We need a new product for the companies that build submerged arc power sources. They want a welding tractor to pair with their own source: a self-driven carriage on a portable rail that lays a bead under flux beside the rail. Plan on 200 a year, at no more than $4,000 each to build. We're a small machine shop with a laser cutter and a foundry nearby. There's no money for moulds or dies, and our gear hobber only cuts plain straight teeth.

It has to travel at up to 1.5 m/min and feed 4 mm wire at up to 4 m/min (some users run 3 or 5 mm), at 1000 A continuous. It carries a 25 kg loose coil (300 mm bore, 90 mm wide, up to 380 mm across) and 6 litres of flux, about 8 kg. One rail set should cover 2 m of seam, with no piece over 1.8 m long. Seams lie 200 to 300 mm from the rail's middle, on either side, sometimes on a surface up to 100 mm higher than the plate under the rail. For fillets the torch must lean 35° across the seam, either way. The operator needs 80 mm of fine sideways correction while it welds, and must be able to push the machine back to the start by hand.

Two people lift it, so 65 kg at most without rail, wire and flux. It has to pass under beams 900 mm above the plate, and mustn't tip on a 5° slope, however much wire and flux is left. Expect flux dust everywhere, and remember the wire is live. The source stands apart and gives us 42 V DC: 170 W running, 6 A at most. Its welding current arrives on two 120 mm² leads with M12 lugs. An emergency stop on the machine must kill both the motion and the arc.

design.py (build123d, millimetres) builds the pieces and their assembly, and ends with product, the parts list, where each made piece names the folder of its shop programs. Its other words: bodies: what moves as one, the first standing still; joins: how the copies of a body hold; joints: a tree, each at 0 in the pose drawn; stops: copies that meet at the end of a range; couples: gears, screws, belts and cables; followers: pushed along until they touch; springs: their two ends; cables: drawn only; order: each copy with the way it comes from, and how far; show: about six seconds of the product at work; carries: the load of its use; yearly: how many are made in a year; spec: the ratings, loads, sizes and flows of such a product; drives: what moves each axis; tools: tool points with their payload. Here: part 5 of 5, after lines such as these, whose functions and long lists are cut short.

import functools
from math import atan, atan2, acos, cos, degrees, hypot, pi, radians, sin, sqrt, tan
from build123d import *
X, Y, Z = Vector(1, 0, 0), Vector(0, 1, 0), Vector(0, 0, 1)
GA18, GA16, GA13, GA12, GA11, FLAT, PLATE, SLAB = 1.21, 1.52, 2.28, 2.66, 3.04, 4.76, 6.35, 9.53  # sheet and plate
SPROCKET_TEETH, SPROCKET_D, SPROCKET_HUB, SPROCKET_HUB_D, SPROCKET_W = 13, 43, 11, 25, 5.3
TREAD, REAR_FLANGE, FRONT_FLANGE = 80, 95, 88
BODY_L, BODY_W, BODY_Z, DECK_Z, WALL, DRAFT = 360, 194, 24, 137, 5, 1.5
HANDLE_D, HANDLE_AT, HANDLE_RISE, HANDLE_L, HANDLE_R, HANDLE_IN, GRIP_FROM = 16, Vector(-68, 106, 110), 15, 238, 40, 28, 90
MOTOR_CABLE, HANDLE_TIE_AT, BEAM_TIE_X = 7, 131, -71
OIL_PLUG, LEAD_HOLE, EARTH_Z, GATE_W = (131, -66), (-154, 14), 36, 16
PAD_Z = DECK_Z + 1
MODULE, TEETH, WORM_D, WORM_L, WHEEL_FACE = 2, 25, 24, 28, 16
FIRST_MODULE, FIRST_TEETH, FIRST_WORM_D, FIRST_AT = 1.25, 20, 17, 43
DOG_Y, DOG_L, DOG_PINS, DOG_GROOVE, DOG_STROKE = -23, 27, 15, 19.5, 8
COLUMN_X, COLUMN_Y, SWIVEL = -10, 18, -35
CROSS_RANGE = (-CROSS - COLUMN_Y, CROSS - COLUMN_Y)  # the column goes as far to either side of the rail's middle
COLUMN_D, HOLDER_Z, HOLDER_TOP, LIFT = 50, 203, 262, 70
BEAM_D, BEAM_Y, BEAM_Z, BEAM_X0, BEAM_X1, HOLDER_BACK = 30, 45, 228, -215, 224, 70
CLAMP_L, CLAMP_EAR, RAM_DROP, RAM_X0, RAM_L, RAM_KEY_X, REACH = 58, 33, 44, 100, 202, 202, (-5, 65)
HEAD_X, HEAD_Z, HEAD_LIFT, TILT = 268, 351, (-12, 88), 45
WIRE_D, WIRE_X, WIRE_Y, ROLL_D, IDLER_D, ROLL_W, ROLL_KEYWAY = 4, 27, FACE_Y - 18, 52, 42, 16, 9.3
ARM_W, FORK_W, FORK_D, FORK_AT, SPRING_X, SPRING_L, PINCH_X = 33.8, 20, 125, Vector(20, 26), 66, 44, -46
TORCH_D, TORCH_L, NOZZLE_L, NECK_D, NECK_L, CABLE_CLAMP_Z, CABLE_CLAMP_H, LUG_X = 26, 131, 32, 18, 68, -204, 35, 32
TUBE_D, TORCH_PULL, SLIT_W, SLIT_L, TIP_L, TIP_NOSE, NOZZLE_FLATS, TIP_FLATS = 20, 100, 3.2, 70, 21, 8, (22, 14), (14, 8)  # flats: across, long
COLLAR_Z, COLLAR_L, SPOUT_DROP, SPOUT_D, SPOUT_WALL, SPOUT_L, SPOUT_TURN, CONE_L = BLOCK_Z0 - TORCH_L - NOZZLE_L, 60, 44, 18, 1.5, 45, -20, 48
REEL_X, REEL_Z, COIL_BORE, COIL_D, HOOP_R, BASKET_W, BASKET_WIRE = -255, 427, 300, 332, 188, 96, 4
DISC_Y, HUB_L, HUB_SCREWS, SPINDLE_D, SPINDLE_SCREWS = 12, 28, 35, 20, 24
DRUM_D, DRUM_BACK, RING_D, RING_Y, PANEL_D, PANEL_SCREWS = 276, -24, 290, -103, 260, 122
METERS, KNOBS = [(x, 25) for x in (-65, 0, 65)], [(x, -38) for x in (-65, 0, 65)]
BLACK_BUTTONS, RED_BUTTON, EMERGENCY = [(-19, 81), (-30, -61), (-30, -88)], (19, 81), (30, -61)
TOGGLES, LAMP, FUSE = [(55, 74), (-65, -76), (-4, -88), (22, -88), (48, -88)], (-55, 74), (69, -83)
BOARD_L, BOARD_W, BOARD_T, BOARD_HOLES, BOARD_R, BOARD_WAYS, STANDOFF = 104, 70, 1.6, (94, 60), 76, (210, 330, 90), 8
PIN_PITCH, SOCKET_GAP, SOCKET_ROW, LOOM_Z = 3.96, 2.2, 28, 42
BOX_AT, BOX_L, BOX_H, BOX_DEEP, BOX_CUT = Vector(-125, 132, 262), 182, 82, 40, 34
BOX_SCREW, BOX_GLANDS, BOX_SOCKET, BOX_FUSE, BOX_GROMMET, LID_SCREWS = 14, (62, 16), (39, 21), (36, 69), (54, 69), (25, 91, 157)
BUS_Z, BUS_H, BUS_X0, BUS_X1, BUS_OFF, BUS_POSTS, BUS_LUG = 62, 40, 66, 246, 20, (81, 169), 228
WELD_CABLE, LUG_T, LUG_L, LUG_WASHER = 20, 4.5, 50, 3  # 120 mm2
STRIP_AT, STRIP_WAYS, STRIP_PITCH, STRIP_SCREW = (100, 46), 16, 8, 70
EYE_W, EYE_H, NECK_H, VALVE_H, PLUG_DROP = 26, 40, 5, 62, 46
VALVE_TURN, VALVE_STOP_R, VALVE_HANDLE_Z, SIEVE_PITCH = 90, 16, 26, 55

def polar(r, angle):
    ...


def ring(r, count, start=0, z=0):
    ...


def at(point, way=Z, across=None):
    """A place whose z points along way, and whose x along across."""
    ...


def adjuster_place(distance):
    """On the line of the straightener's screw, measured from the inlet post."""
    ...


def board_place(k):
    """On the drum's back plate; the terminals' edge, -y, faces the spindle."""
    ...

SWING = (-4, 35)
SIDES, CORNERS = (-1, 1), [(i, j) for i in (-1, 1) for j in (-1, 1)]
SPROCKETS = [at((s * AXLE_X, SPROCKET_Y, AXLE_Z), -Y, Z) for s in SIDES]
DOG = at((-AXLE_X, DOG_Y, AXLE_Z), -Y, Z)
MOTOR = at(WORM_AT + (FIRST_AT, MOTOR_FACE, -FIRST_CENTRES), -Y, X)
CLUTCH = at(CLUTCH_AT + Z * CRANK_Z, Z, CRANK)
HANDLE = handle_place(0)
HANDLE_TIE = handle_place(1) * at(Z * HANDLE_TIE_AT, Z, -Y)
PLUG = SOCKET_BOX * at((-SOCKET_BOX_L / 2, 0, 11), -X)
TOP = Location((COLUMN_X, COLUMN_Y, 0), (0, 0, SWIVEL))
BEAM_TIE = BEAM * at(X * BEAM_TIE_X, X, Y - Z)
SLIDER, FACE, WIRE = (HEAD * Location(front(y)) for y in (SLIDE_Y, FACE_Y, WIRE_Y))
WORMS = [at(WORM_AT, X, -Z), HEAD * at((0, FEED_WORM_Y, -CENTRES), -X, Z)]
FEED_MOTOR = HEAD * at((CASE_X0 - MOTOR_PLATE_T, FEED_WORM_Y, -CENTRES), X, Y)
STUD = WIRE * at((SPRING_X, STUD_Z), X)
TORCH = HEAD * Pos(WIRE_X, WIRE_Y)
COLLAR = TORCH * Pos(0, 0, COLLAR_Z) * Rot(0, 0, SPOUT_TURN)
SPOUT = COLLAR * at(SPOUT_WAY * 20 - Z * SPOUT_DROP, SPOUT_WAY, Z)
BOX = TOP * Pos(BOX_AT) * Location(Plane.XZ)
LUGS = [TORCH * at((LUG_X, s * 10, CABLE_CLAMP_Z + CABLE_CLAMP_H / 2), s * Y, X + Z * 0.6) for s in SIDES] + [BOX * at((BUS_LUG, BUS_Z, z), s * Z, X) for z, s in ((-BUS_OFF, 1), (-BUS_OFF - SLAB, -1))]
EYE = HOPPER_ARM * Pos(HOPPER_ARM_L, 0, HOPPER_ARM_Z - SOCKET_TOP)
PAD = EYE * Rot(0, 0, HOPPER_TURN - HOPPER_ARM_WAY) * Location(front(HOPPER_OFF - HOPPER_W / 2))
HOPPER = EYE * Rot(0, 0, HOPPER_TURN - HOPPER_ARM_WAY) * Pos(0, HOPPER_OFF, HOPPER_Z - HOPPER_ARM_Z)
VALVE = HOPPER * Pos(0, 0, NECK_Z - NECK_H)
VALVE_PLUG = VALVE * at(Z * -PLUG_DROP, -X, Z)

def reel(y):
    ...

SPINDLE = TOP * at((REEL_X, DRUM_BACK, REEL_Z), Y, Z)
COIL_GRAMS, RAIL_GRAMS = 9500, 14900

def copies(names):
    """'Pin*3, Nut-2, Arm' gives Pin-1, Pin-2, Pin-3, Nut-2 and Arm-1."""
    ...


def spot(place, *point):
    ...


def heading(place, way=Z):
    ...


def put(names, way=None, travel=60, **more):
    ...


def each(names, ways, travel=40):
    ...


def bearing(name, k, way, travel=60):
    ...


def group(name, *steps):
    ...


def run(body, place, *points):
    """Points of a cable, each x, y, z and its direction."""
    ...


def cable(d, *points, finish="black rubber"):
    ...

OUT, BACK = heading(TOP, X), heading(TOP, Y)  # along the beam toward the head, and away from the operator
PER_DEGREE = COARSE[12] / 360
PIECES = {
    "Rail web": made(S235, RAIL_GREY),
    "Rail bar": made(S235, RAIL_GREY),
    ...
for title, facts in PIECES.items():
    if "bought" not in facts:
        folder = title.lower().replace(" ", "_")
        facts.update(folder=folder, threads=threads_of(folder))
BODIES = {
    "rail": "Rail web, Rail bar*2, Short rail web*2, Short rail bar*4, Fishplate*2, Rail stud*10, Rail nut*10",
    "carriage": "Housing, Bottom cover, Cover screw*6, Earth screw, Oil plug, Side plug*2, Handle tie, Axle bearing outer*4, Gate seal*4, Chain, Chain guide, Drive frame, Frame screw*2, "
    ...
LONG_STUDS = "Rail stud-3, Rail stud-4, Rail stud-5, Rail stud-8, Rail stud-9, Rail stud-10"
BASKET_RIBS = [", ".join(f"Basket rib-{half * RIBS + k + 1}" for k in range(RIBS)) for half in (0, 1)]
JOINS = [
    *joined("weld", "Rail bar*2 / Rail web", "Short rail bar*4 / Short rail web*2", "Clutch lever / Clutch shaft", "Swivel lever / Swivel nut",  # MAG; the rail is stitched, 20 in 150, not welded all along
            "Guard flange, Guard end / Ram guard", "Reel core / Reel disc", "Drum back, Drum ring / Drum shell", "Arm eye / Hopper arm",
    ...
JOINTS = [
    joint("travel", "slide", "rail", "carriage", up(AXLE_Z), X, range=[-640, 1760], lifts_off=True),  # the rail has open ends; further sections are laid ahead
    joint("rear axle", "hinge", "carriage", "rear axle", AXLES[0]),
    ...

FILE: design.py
COUPLES = [
    {"follows": "rear axle", "drive": "travel", "ratio": degrees(2 / TREAD), "between": copies("Tyre, Rail bar"), "friction": True},
    {"follows": "front axle", "drive": "rear axle", "between": copies("Sprocket-2, Sprocket-1"), "belt": "Chain-1"},
    {"follows": "drive wheel", "drive": "rear axle", "ratio": 1, "between": copies("Travel worm wheel, Dog pin")},  # only while the clutch is in
    {"follows": "travel worm", "drive": "drive wheel", "ratio": -TEETH, "between": copies("Worm shaft-1, Travel worm wheel")},
    {"follows": "travel rotor", "drive": "travel worm", "ratio": FIRST_TEETH, "between": copies("Motor worm, First worm wheel")},
    {"follows": "feed worm", "drive": "wire feed", "ratio": TEETH, "between": copies("Worm shaft-2, Feed worm wheel")},
    {"follows": "feed motor shaft", "drive": "feed worm", "ratio": 1, "between": copies("Feed motor shaft, Motor coupling")},  # a sliding key
    *[{"follows": slide, "drive": screw.lower(), "ratio": PER_DEGREE, "between": copies(f"{nut}, {screw}")} for slide, screw, nut in (
        ("cross slide", "Cross screw", "Lead nut-1"), ("beam lift", "Lift screw", "Nut bush-1"), ("head reach", "Reach screw", "Nut bush-2"), ("head lift", "Head screw", "Lead nut-2"))],
]

STOPS = [{"joint": name, "at": value, "between": copies(pair)} for name, values, pair in (
    ("clutch", [0], "Clutch crank, Drive frame"), ("dog", [0], "Clutch dog, Worm wheel shim"), ("dog", [DOG_STROKE], "Clutch dog, Sprocket"),
    ("cross slide", CROSS_RANGE[:1], "Saddle, Lead nut"), ("cross slide", CROSS_RANGE[1:], "Thrust washer, Lead nut"),
    ("swivel", [-90 - SWIVEL, 90 - SWIVEL], "Column, Swivel stop pin"), ("beam lift", [0], "Beam holder, Column"), ("beam lift", [LIFT], "Beam holder, Column cap"),
    ("head tilt", [-TILT, TILT], "Head clamp, Tilt stop pin"), ("head reach", REACH, "Ram, Ram key"),
    ("head lift", HEAD_LIFT[:1], "Head slider, Slide foot"), ("head lift", HEAD_LIFT[1:], "Lead nut-2, Head slideway"),
    ("torch tilt", [-TILT, TILT], "Torch plate, Stop peg"), ("torch pull", [0], "Contact nozzle, Torch body"), ("straightener", [0], "Straightener knob, Inlet post"),
    ("hopper swing", SWING, "Swing stop pin, Arm socket"), ("flux valve", [0, VALVE_TURN], "Valve plug, Valve stop pin")) for value in values]


def socket_row(middle, y, **poles):
    """JST VH headers side by side: the pins of each, on its board."""
    row, x = {}, middle - (sum(poles.values()) * PIN_PITCH + (len(poles) - 1) * SOCKET_GAP) / 2
    for name, count in poles.items():
        row[name] = [(x + (k + 0.5) * PIN_PITCH, y) for k in range(count)]
        x += count * PIN_PITCH + SOCKET_GAP
    return row


DRIVE_SOCKETS = socket_row(0, -SOCKET_ROW, speed=3, supply=4, jog=2, auto=2, reverse=2, meter=2, motor=2)
SEQUENCE_SOCKETS = {**socket_row(0, -SOCKET_ROW, feed=4, travel=4, supply=2, source=9),
                    **socket_row(0, SOCKET_ROW, lamp=2, start=2, stop=2, power=2, fuse=2, weld=2, amps=2, volts=2),
                    **socket_row(42, 8, remote=3), **socket_row(42, -8, halt=2)}
FEED, TRAVEL, SEQUENCE = range(3)
DRUM = reel(DRUM_BACK)
DRUM_DEEP = DRUM_BACK - RING_Y + GA12


def pins(board, socket):
    return [(board_place(board) * Pos(x, y, STANDOFF + BOARD_T)).position for x, y in (SEQUENCE_SOCKETS if board == SEQUENCE else DRIVE_SOCKETS)[socket]]


def lead(a, way, b, finish, place=DRUM, loom=LOOM_Z, onto=-Z):
    """A wire in the drum or the junction box, which leaves a along way, runs level at the loom's height, and meets b along onto."""
    span = Vector(b.X - a.X, b.Y - a.Y)
    bend = span.normalized() * min(12, span.length / 2)
    level = [(Vector(q.X, q.Y, loom), span) for q in (a + bend, b - bend)]
    level = level if span.length > 30 else level[:1] if way.Z > 0 else []
    return cable(1.5, *[("beam", place, point, to) for point, to in ((a, way), *level, (b, onto))], finish=finish)


def leads(starts, way, board, socket):
    return [lead(a, way, b, finish) for a, b, finish in zip(starts, pins(board, socket), ("red plastic", "blue plastic", "white plastic") * 3)]


def strip_leads(starts, way, cores, row):
    """Each core has its own way; the control cable takes the upper row of screws."""
    ends = [Vector(STRIP_AT[0] + ((STRIP_WAYS - 1) / 2 - k) * STRIP_PITCH, STRIP_AT[1] + 5 * row, GA16 + 8) for k in cores]
    return [lead(a, way, b, CORE_COLOURS[k], BOX, BOX_DEEP - 10) for a, b, k in zip(starts, ends, cores)]


def fan(point, way, r, count):
    """Where the cores leave a cable's end or a socket."""
    return [(at(point, way) * Pos(q)).position for q in ring(r, count)]


def tags(place, depth):
    """A potentiometer's wiper is its middle tag, and goes to its header's middle pin."""
    return [Vector(*place, DRUM_DEEP - depth) + X * x for x in ((3, 0, -3) if place in KNOBS else (-3, 3))]


def two_poles(place):
    return [(place[0], place[1] + y) for y in (2, -2)]


SUPPLY_POLE, CONTACTOR_POLE = two_poles(EMERGENCY)
WELD_TAGS, TRIP_TAGS = tags(TOGGLES[4], 18), tags(CONTACTOR_POLE, 24)
PANEL_LEADS = [
    (METERS[0], 28, SEQUENCE, "amps"), (METERS[1], 28, SEQUENCE, "volts"), (METERS[2], 28, TRAVEL, "meter"),
    (KNOBS[0], 14 + GA12, FEED, "speed"), (KNOBS[1], 14 + GA12, SEQUENCE, "remote"), (KNOBS[2], 14 + GA12, TRAVEL, "speed"),
    (BLACK_BUTTONS[0], 22, FEED, "jog"), (BLACK_BUTTONS[1], 22, SEQUENCE, "start"), (BLACK_BUTTONS[2], 22, SEQUENCE, "stop"),
    (RED_BUTTON, 22, FEED, "reverse"), (SUPPLY_POLE, 24, SEQUENCE, "halt"), (LAMP, 22, SEQUENCE, "lamp"), (FUSE, 22, SEQUENCE, "fuse"),
    (TOGGLES[0], 18, SEQUENCE, "power"), (TOGGLES[1], 18, FEED, "auto"), (TOGGLES[2], 18, TRAVEL, "reverse"),
    *[(pole, 18, TRAVEL, socket) for pole, socket in zip(two_poles(TOGGLES[3]), ("auto", "jog"))]]  # two poles: on, off, and sprung for the jog
CORES = ring(4.4, STRIP_WAYS, z=8)
EARTH = "#7fb52a plastic"
# Cores 0 to 8: contactor (2), shunt (2), arc, work, remote setting (3); then plus and minus, the feed motor, the travel motor and earth
CORE_COLOURS = ["white plastic"] * 9 + ["red plastic", "blue plastic"] * 3 + [EARTH]
ARC_CORE, SOCKET_CORES, FEED_CORES, TRAVEL_CORES = 4, (0, 1, 2, 3, 5, 6, 7, 8, 9, 10, 15), (11, 12, 15), (13, 14, 15)
LUG_END = (LUG_L, 0, WELD_CABLE / 2 + 0.3)

# Supply: 42 V DC, 6 A and earth from the welding source, at the control socket. Its plus runs over the terminal strip and down the control cable
#   (7 x 0.75 and 9 x 0.25 mm2) to the sequence board, and through the fuse (6.3 A), the panel's emergency stop and the power switch to both drives.
#   Each drive's board drops its own 12 V, 16 mA from it. The emergency stop cuts both drives and lets both relays fall; only Start takes them up again.
#   Its second pole lies in series with the weld switch, and drops the source's contactor at once, with no burn-back.
# Travel motor (1 A, held to 1.6 A): travel board, control cable, terminal strip, travel cable (3 x 0.75 mm2), plug and socket.
# Feed motor (2.6 A, held to 4 A): drive board, control cable, terminal strip, feed cable (3 x 0.75 mm2).
# Start and stop buttons: the sequence board's run relay; its second relay holds the source's contactor through the burn-back.
# Inch, retract and travel jog: each reaches its own drive through a diode, and never the run relay. Inch and retract are dead during a weld.
# Sensors: the source's shunt and the arc's sense lead (fused 0.5 A) reach the meters by the control cable. Each drive's board holds the speed by the
#   motor's back EMF, from its voltage and a shunt. The worms hold, so there is no brake, and no encoder.
# Welding current, 1000 A at 30 to 44 V: the source's two 120 mm2 leads through the cleat, each lug on its own supply bolt (grip 17, nut 11, bolt 35),
#   bus bar, two 120 mm2 cables, cable clamp, torch body, contact tube, nozzle, tip, wire, and back through the work.
CABLES = [
    cable(WIRE_D, *run("beam", TOP, (-325, -30, 577, 0.82, 0.1, 0.5), (-131, 0, 659, 1, 0.15, 0.17), (-3, 15, 659, 1, 0.08, -0.13), (77, 19, 642, 1, 0, -0.3), (175, -10, 594, 1, -0.4, -0.75)),
          *run("torch", TORCH, (0, 0, 104, 0, 0, -1)), *run("nozzle", TORCH, (0, 0, 3 - HEAD_Z, 0, 0, -1)), finish="copper"),
    cable(22, *run("hopper", VALVE, (0, 0, -VALVE_H - 20, 0, 0, -1)),
          *run("hopper", TOP, (290, 128, 350, 1, 0, -1.1)), *run("ram", TOP, (356, 92, 255, 0.6, -1.2, -1.5)),
          *run("nozzle", TOP, (335, 27, 155, -1.15, -0.85, -1.5)), *run("nozzle", SPOUT, (0, 0, SPOUT_L, 0, 0, -1))),
    cable(WELD_CABLE, *run("beam", LUGS[2], (*LUG_END, 1, 0, 0)), *run("beam", TOP, (246, 168, 320, 1, 0.1, -0.1)),
          *run("head", TOP, (402, 148, 303, 1, -0.25, -0.15), (466, 77, 276, 0, -1, -0.3), (425, 9, 261, -0.95, -1, -0.3)),
          *run("torch", TOP, (399, -48, 226, -0.3, -0.7, -1)), *run("torch", LUGS[0], (*LUG_END, -1, 0, 0))),
    cable(WELD_CABLE, *run("beam", LUGS[3], (*LUG_END, 1, 0, 0)), *run("beam", TOP, (246, 188, 321, 1, 0.1, -0.1)),
          *run("head", TOP, (442, 169, 299, 1, -0.2, -0.1), (514, 93, 272, -0.05, -1, -0.3), (453, 27, 254, -1, -0.25, -0.05)),
          *run("torch", TOP, (402, -10, 222, -0.5, -0.65, -1)), *run("torch", LUGS[1], (*LUG_END, -1, 0, 0))),
    cable(MOTOR_CABLE, *run("carriage", PLUG, (0, 0, 70, 0, 0, 1)),  # travel cable
          *run("carriage", Pos(), (-280, 35, 170, 0, 1, 0.4), (-245, 92, 172, 1, 0.8, -0.2)), *run("carriage", HANDLE_TIE, ((HANDLE_D + 4 + MOTOR_CABLE) / 2, 0, 0, 0, 0, -1)),
          *run("carriage", Pos(), (-130, 118, 138, 1, 0.3, -0.6), (-60, 165, 70, 1, 0.3, 0)),  # its bow is the slack for swivel, cross slide and lift
          *run("beam", BOX, (BOX_GLANDS[0], -80, 20, 0, 1, 0), (BOX_GLANDS[0], 10, 20, 0, 1, 0))),
    cable(MOTOR_CABLE, *run("head", FEED_MOTOR, (36, -12, -95, 1, -0.3, 0)),  # feed cable; its bow is the slack for the head's slides and tilt
          *run("beam", TOP, (140, 125, 250, 0.25, 0.2, -1), (80, 120, 188, -1, -0.2, 0), (-15, 92, 196, -1, -0.4, 0.15)), *run("beam", BEAM_TIE, ((BEAM_D + MOTOR_CABLE) / 2, 0, 0, 0, 0, -1)),
          *run("beam", TOP, (-112, 84, 198, -0.1, 1, -0.1)), *run("beam", BOX, (BOX_GLANDS[1], -34, 20, 0, 1, 0), (BOX_GLANDS[1], 10, 20, 0, 1, 0))),
    cable(10, *run("beam", SPINDLE, (0, 0, -8, 0, 0, 1), (0, 0, 100, 0, 0, 1)), *run("beam", TOP, (-234, 123, 388, 0.55, 0.05, -1)),  # control cable
          *run("beam", BOX, (-30, BOX_H - 24, 20, 1, 0, 0), (12, BOX_H - 24, 20, 1, 0, 0))),
    cable(2, *run("beam", BOX, (BUS_X0, BOX_GROMMET[1], -BUS_OFF - 3, -1, 0, 0), (*BOX_GROMMET, -5, 0, 0, 1), (*BOX_GROMMET, 22, 0, 0, 1),  # arc sense lead
                  (BOX_FUSE[0] + 11, BOX_FUSE[1], 31, -1, 0, 0), (BOX_FUSE[0] + 3, BOX_FUSE[1], 22, 0, 0, -1))),
    *strip_leads([Vector(BOX_FUSE[0] - 3, BOX_FUSE[1], 22)], Z, [ARC_CORE], -1),  # in the junction box
    *strip_leads(fan((12, BOX_H - 24, 20), X, 4, STRIP_WAYS), X, range(STRIP_WAYS), 1), *strip_leads(fan((*BOX_SOCKET, 14), Z, 7, len(SOCKET_CORES)), Z, SOCKET_CORES, -1),
    *[wire for x, cores in zip(BOX_GLANDS, (TRAVEL_CORES, FEED_CORES)) for wire in strip_leads(fan((x, 10, 20), Y, 2, 3), Y, cores, -1)],
    *[cable(2, *run("carriage", PLUG, (s * 3, 0, -10, 0, 0, -1)),  # travel motor's leads
            *run("carriage", Pos(LEAD_HOLE), (2 * s, 0, PAD_Z + 2, 0, 0, -1), (2 * s, 0, DECK_Z - WALL - 2, 0, 0, -1), (18, 33 + 3 * s, 100, 0.6, 0.6, -1)),
            *run("carriage", MOTOR, (-22.6, 22.6, 3 * s - 56, 1, -1, 0)), finish=finish) for s, finish in ((-1, "red plastic"), (0, EARTH), (1, "blue plastic"))],
    *[wire for place, depth, board, socket in PANEL_LEADS for wire in leads(tags(place, depth), -Z, board, socket)],  # in the drum
    *leads([WELD_TAGS[0], TRIP_TAGS[0]], -Z, SEQUENCE, "weld"), lead(WELD_TAGS[1], -Z, TRIP_TAGS[1], "white plastic", onto=Z),
    *leads(pins(SEQUENCE, "feed"), Z, FEED, "supply"), *leads(pins(SEQUENCE, "travel"), Z, TRAVEL, "supply"),
    *leads(CORES, Z, SEQUENCE, "source"), *leads(CORES[9:], Z, SEQUENCE, "supply"), *leads(CORES[11:], Z, FEED, "motor"), *leads(CORES[13:], Z, TRAVEL, "motor"),
    lead(CORES[15], Z, polar(SPINDLE_SCREWS + 4, -45) + Z * (GA13 + 1), EARTH),
]

# Screws and nuts that have no lock nut or patch, and are no setting or contact, go in with medium thread locker. Gears, chain and slides are greased.
ORDER = [
    group("rail", put("Rail web"), *each("Rail bar*2", (-Y, Y)), put(LONG_STUDS, -Z)), put("@rail"),
    *[step for k in (1, 2) for step in (group(f"short rail {k}", put(f"Short rail web-{k}"), *each(f"Short rail bar-{2 * k - 1}, Short rail bar-{2 * k}", (-Y, Y)),
                                              put(f"Rail stud-{5 * k - 4}, Rail stud-{5 * k - 3}", -Z)), put(f"@short rail {k}", Z))],
    put("Fishplate*2", Z), put("Rail nut*10", Z),
    group("carriage",
          put("Housing"), put("Clutch boss", Z), put("Boss screw*2", Z), put("Clutch disc spring", Z),
          group("travel drive",
                put("Drive frame"), group("travel worm", put("Worm shaft-1"), bearing("Worm", 1, X), put("First worm wheel", X), put("Worm pin-1", -Z)), put("@travel worm", X, 120),
                bearing("Worm", 2, -X), put("Worm nut-1", -X),
                group("travel motor", put("Travel motor, Travel rotor"), put("Motor worm", -Y), put("Motor worm pin", Z)), put("@travel motor", -Z, 80), put("Travel motor screw*2", -Y)),
          put("@travel drive", -Z, 120), put("Frame screw*2", Z), put("Deck grommet", Z), put("Socket box", Z), put("Socket box screw*2", Z), put("Motor socket", -X),
          group("clutch lever", put("Clutch shaft"), put("Clutch lever", Z)), put("@clutch lever", Z, 100),
          group("crank", put("Clutch crank"), put("Shift pin", -Z)), put("@crank", -Z, 80), put("Crank pin", -heading(CLUTCH, Y), 25),  # with the disc spring held down by a clamp
          group("axles",
                put("Axle-1"), put("Axle key-1", Z), group("dog", put("Clutch dog"), put("Dog pin*3", Y)), put("@dog", -Y, 130), put("Dog spring", -Y, 100),
                put("Worm wheel shim", Y, 170), put("Travel worm wheel", Y, 170), put("Set collar", Y, 150), put("Set collar screw", -Z), put("Sprocket-1", -Y, 90), put("Sprocket screw-1", -Z)),
          put("@axles", -Z, 80),
          group("front axle", put("Axle-2"), put("Axle key-2", Z), put("Sprocket-2", -Y, 90), put("Sprocket screw-2", -Z)), put("@front axle", -Z, 80),
          *[bearing("Axle", k + 1, j * Y) for k, (_, j) in enumerate(CORNERS)], put("Chain", in_place="threaded"),  # closed by its spring link, the clip inboard
          group("cover", put("Bottom cover"), put("Gate seal*4, Chain guide", Z)), put("@cover", -Z), put("Cover screw*6", -Z), put("Wheel key*4", Z, 12),
          *[step for k, (i, j) in enumerate(CORNERS) for step in (
              group(f"wheel {k + 1}", put(f"{'Front' if i > 0 else 'Rear'} wheel-{k % 2 + 1}"), put(f"Tyre-{k + 1}", i * j * Y)), put(f"@wheel {k + 1}", j * Y, 50))],
          *each("Wheel washer*4", (-Y, Y) * 2), *each("Wheel nut*4", (-Y, Y) * 2),
          group("handle", put("Handle"), put("Handle sleeve", along="Handle-1")), put("@handle", heading(HANDLE), 160), *each("Handle screw*2", (-Y, Y)),
          put("Handle tie", in_place="tied"), put("Earth screw, Side plug*2", -Y), put("Oil plug", Z), put("Motor plug", -X, 14)),
    put("@carriage", Z),
    put("Slide base", Z), put("Base screw*4", Z), put("Lead nut-1", Z), put("Saddle", Y, 140), put("Gib-1", Y, 140), put("Saddle gib screw*3", X), put("Saddle gib nut*3", X),
    put("Cross screw", -Y, 130), put("Thrust washer-1", -Y), put("Saddle end plate", -Y), put("End plate screw*2", -Y), put("Knob spacer", -Y), put("Cross knob", -Y), put("Knob pin-1", X),
    put("King post", Z), put("Post screw*4", Z), put("Swivel stop pin", Z), put("Column", Z, 180),
    group("beam",
          put("Beam holder"), put("Nut bush-1", -Z), put("Arm socket", Z), put("Beam", OUT, 270), put("Beam pin-1", Z), put("Reel bracket", -OUT), put("Beam pin-2", BACK),
          group("head clamp",
                put("Head clamp"), group("ram", put("Slide foot"), put("Ram", -OUT, 110), put("Foot pin", Z), put("Nut bush-2", -OUT), put("Ram key", BACK)),
                put("@ram", OUT, 180), put("Ram key screw*2", BACK), put("Ram lock screw", -BACK),
                group("ram guard", put("Ram guard"), put("Guard flange", OUT), put("Guard end", -OUT),
                      put("Thrust washer-2", OUT, 90), put("Reach screw", OUT, 110), put("Reach knob", -OUT), put("Knob pin-2", BACK)),
                put("@ram guard", -OUT, 90), put("Guard screw*2", -OUT, 130)),
          put("@head clamp", OUT, 200), put("Tilt stop pin", Z), put("Tilt pinch screw*2", Z)),
    put("@beam", Z, 170), put("Key screw-1", OUT, 20), put("Lock lever", -OUT, 25),
    group("column cap", put("Column cap"), put("Lift washer", Z), put("Lift screw", Z, 150), *each("Lift jam nut*2", (-Z, -Z), 140)),
    put("@column cap", Z, 70), put("Cap screw*2", Z), put("Swivel thrust bearing", Z),
    group("swivel clamp", put("Swivel nut"), put("Swivel lever", Z)), put("@swivel clamp", Z),
    group("feed head",
          put("Gear case"), put("Stop peg", -BACK),
          group("feed shaft", put("Feed shaft"), bearing("Feed", 1, -BACK, 80), put("Feed wheel key", -Z), put("Feed worm wheel", BACK), put("Spacer ring-1", BACK), bearing("Feed", 2, BACK)),
          put("@feed shaft", BACK, 140), put("Gear cover", BACK), put("Shaft seal", -BACK),
          group("feed worm", put("Worm shaft-2"), bearing("Worm", 3, -OUT), put("Motor coupling", -OUT), put("Worm pin-2", Z)),
          put("@feed worm", -OUT, 100, lead=pi * MODULE, at=spot(WORMS[1])), bearing("Worm", 4, OUT), put("Worm nut-2", OUT), put("Sealing cap", OUT),
          put("Motor plate", -OUT), put("Motor plate screw*3", -OUT), put("Feed motor, Feed motor shaft", -OUT), put("Feed motor screw*4", -OUT, 150),
          put("Head slider", BACK), put("Case screw*4", BACK), put("Lead nut-2", BACK), put("Head slideway", Z, 200), put("Gib-2", -Z, 130), put("Slider gib screw*3", OUT), put("Slider gib nut*3", OUT),
          put("Head screw", -Z, 140), put("Thrust washer-3", -Z, 70)),
    put("@feed head", Z, 70), put("Slideway screw*2", -Z), put("Head handwheel", -Z), put("Knob pin-3", OUT),
    put("Nose sleeve", -BACK, 70),
    group("torch plate", put("Torch plate"), put("Inlet post, Pivot post", -BACK), put("Guide tube-1", Z), put("Guide block", -BACK), put("Guide block screw*2", BACK),
          put("Torch clamp", -BACK), put("Torch clamp screw*2", -BACK)),
    put("@torch plate", -BACK, 70), put("Torch pinch screw", Z), put("Nose ring", -BACK), put("Nose screw*3", -BACK),
    put("Guide tube-2", path=[[0, 0, 14], list(BACK * -70)]), put("Roll key", -Z, 8),
    group("feed roll", put("Roll hub"), put("Roll drive pin*3", -BACK), put("Feed roll", -BACK)), put("@feed roll", -BACK), put("Roll cap", -BACK), put("Roll washer", -BACK), put("Roll nut", -BACK),
    group("roll arms",
          put("Pressure arm"), group("idler", put("Idler roll-1"), bearing("Roll", 1, -BACK), *each("Roll spacer*2", (-BACK, BACK))), put("@idler", -OUT), put("Idler pin", -BACK),
          group("straightener", put("Idler roll-2"), bearing("Roll", 2, -BACK), put("Roll pin", BACK), put("Roll spacer-3", -BACK), put("Straightener arm", -BACK)), put("@straightener", Z)),
    put("@roll arms", -BACK), put("Pivot washer", -BACK), put("Pivot screw", -BACK), put("Straightener knob", heading(WIRE * adjuster_place(0))),
    put("Pressure stud", OUT), put("Pressure spring", OUT), put("Spring washer", OUT), put("Pressure knob", OUT),
    group("torch",
          put("Torch body"), put("Cable clamp", -Z), put("Contact tube", -Z, 140), put("Contact nozzle", -Z), put("Collar bush", -Z, 80), put("Contact tip", -Z),
          group("flux collar", put("Flux collar"), put("Flux spout", heading(SPOUT))), put("@flux collar", -Z, 95), put("Collar screw", heading(COLLAR, -X)),
          put("Flux cone", -Z), *each("Cone wing screw*2", (-OUT, OUT)), *each("Cable lug*2", (-BACK, BACK)), put("Lug bolt-1", -BACK), put("Lug washer-1", BACK), put("Lug nut-1", BACK)),
    put("@torch", -Z, 50), put("Torch knob", -OUT, 35), put("Torch set screw", -BACK),
    put("Box bracket", BACK), put("Box bracket screw*2", BACK), put("Cable cleat", BACK), put("Cleat bolt", BACK), put("Beam tie", in_place="tied"),

    group("junction box",
          put("Junction box"), put("Control socket, Sense fuse holder", BACK), put("Box unit nut, Unit nut-7", -BACK), put("Terminal strip", -BACK), put("Strip screw*2", BACK),
          put("Motor gland*2", -Z), put("Motor gland nut*2", Z, 8), put("Control gland", -OUT), put("Control gland nut", OUT, 10),
          put("Grommet", BACK), put("Insulator*2", BACK), put("Insulator screw*2", -BACK),
          group("bus bar", put("Bus bar"), *each("Cable lug-3, Cable lug-4", (-BACK, BACK)), put("Terminal bolt, Supply bolt*2", -BACK),
                put("Lug washer-2, Lug washer-3, Lug washer-4", BACK), put("Lug nut-2, Lug nut-3, Lug nut-4", BACK)),
          put("@bus bar", BACK), put("Bus bar screw*2", BACK)),
    put("@junction box", BACK), put("Box screw*2", Z, 14), put("Junction lid", Z, 90), put("Lid screw*3", Z, 20),
    put("Rear spider", -BACK, 30), put("Spider screw", -BACK), put("Cage rod*4", -BACK), put("Guide arm", BACK, 20), put("Cage screw*4", BACK, 45), put("Guide arm screw", BACK, 20),
    put("Guide roller", -BACK), put("Guide roller screw", -BACK), put("Guide roller nut", BACK), put("Cage roller*4", -BACK, 160),
    group("reel",
          put("Reel disc"), put("Reel core", -BACK), put("Reel hub", -BACK, 120), put("Hub screw*4", BACK), put("Hub nut*4", -BACK, 120),
          bearing("Reel", 1, -BACK, 100), put("Reel spindle", -BACK, 180), put("Spacer ring-2", BACK, 90), bearing("Reel", 2, BACK, 90), put("Reel spacer", BACK, 70)),
    put("@reel", -BACK, 200), put("Spindle nut", BACK), put("Spindle set screw", Z), put("Brake pad", BACK), put("Brake spring", BACK), put("Brake screw", BACK), put("Brake nut", BACK),
    group("drum", put("Drum shell"), put("Drum back", BACK), put("Drum ring", -BACK), put("Standoff*12", BACK), put("Drive board, Travel board, Sequence board", -BACK, 90), put("Board screw*12", -BACK, 90)),
    put("@drum", -BACK, 110), put("Drum screw*4", -BACK, 100),
    group("panel",
          put("Panel"), *[put(f"Meter-{k}, Meter dial-{k}", -BACK) for k in (1, 2, 3)], put("Meter nut*6", BACK),
          put("Black button*3, Red button, Emergency stop, Pilot lamp, Fuse holder", -BACK), put("Unit nut*6, Emergency stop nut", BACK), put("Toggle switch*5", BACK), put("Toggle nut*5", -BACK),
          put("Potentiometer*3", BACK), put("Potentiometer nut*3", -BACK), put("Dial knob*3", -BACK), put("Panel guard*2", -BACK), put("Panel guard screw*4", BACK)),
    put("@panel", -BACK), put("Panel screw*4", -BACK),
    group("basket", put("Basket hoop-1"), put(BASKET_RIBS[0], -BACK), put("Wire coil", -BACK, 110),
          group("basket front", put("Basket hoop-2"), put(BASKET_RIBS[1], BACK)), put("@basket front", -BACK, 110)),
    put("@basket", -BACK, 160),
    *[step for k in range(1, 5) for step in (group(f"reel arm {k}", put(f"Reel arm-{k}"), put(f"Reel arm pad-{k}", BACK)), put(f"@reel arm {k}", -BACK))],
    put("Reel arm screw*4", -BACK), put("Wing nut*4", -BACK),
    group("hopper arm", put("Hopper arm"), put("Arm sleeve", along="Hopper arm-1"),  # drawn back to the socket's end while the eye is welded
          put("Arm eye", heading(EYE, X)), put("Swing stop pin", heading(EYE, Y)), *each("Eye bush*2", (-Z, Z))), put("@hopper arm", Z, 65), put("Arm set screw", heading(EYE, X), 15),
    group("hopper",
          put("Hopper side-1"), *[put(f"Hopper side-{k + 1}", heading(HOPPER * Rot(0, 0, 90 * k), -Y)) for k in (1, 2, 3)], put("Hopper neck", -Z),
          put("Hopper pad", heading(PAD)), put("Hopper clevis", heading(PAD)), put("Valve body", -Z),
          put("Valve stop pin", heading(VALVE_PLUG)), put("Valve plug", heading(VALVE_PLUG)), put("Valve handle", -Z), *each("Valve wave washer, Valve washer, Valve screw", [-heading(VALVE_PLUG)] * 3)),
    put("@hopper", -heading(PAD)), put("Hopper bolt", Z, 66), put("Hopper nut", -Z, 20), group("sieve", put("Sieve"), put("Sieve bail", Z)), put("@sieve", Z),
]

product = {
    "name": "Rail-guided submerged arc welding tractor",
    "yearly": 200,
    "pieces": PIECES,
    "bodies": {body: copies(names) for body, names in BODIES.items()},
    "joins": JOINS,
    "joints": JOINTS,
    "stops": STOPS,
    "couples": COUPLES,
    "followers": [{"joint": "dog", "between": copies("Clutch dog, Shift pin"), "toward": -1}],
    "springs": [{"copy": "Pressure spring-1", "from": ["pressure arm", spot(STUD)], "to": ["pressure knob", spot(STUD, 0, 0, SPRING_L)]},
                {"copy": "Dog spring-1", "from": ["dog", spot(DOG, 0, 0, DOG_L)], "to": ["rear axle", spot(SPROCKETS[0], 0, 0, SPROCKET_HUB)]}],
    # Feed: 0.27 N m x 125 x 0.45 = 15 N m at the roll, or 550 N; reel, straightener and tip ask 160 N, and the roll's teeth hold 480 N.
    "drives": [{"joint": "travel", "by": copies("Travel motor, Travel rotor"), "rated": 250, "peak": 400, "speed": 25},
               {"joint": "wire feed", "by": copies("Feed motor, Feed motor shaft"), "rated": 15, "peak": 22, "speed": 144}],
    "tools": [{"on": "Contact tip-1", "at": spot(TORCH, 0, 0, COLLAR_Z - NECK_L - TIP_L), "payload_kg": 0},
              {"on": "Reel core-1", "at": spot(reel(DISC_Y - BASKET_W / 2)), "payload_kg": 25}, {"on": "Hopper neck-1", "at": spot(HOPPER, 0, 0, 160), "payload_kg": 8}],
    "carries": [{"on": ["Reel core-1"], "newtons": 155}, {"on": copies("Hopper side*4"), "newtons": 80}],  # the rest of a 25 kg coil, and 6 l of flux
    "cables": CABLES,
    "order": ORDER,
    "show": [
        {"move": {"lift screw": 45 / PER_DEGREE, "swivel clamp": 30, "flux valve": VALVE_TURN}, "seconds": 0.8},
        {"move": {"swivel": -35, "head tilt": 12, "torch tilt": 20, "torch pull": 30, "cross screw": -30 / PER_DEGREE}, "seconds": 1.2},
        {"move": {"swivel": 0, "head tilt": 0, "torch tilt": 0, "torch pull": 0, "reach screw": 40 / PER_DEGREE, "head screw": 30 / PER_DEGREE}, "seconds": 1.2},
        {"move": {"lift screw": 0, "head screw": 10 / PER_DEGREE, "swivel clamp": 0, "flux valve": 0}, "seconds": 0.8},
        {"move": {"travel": 500, "wire feed": -1080, "idler": 1350, "straightener roll": -1350, "reel": -175, "guide roller": -1500}, "seconds": 3.5, "steady": True},
    ],
    "spec": {"grams": 54000 + RAIL_GRAMS + COIL_GRAMS, "volts": 42, "watts": 170,
             "flows": [{"of": "granular flux", "bar": 0, "in": spot(HOPPER, 0, 0, -6), "out": spot(VALVE, 0, 0, -VALVE_H - 16), "open": {"flux valve": 0}, "shut": {"flux valve": VALVE_TURN}, "bore": 12}]},
}
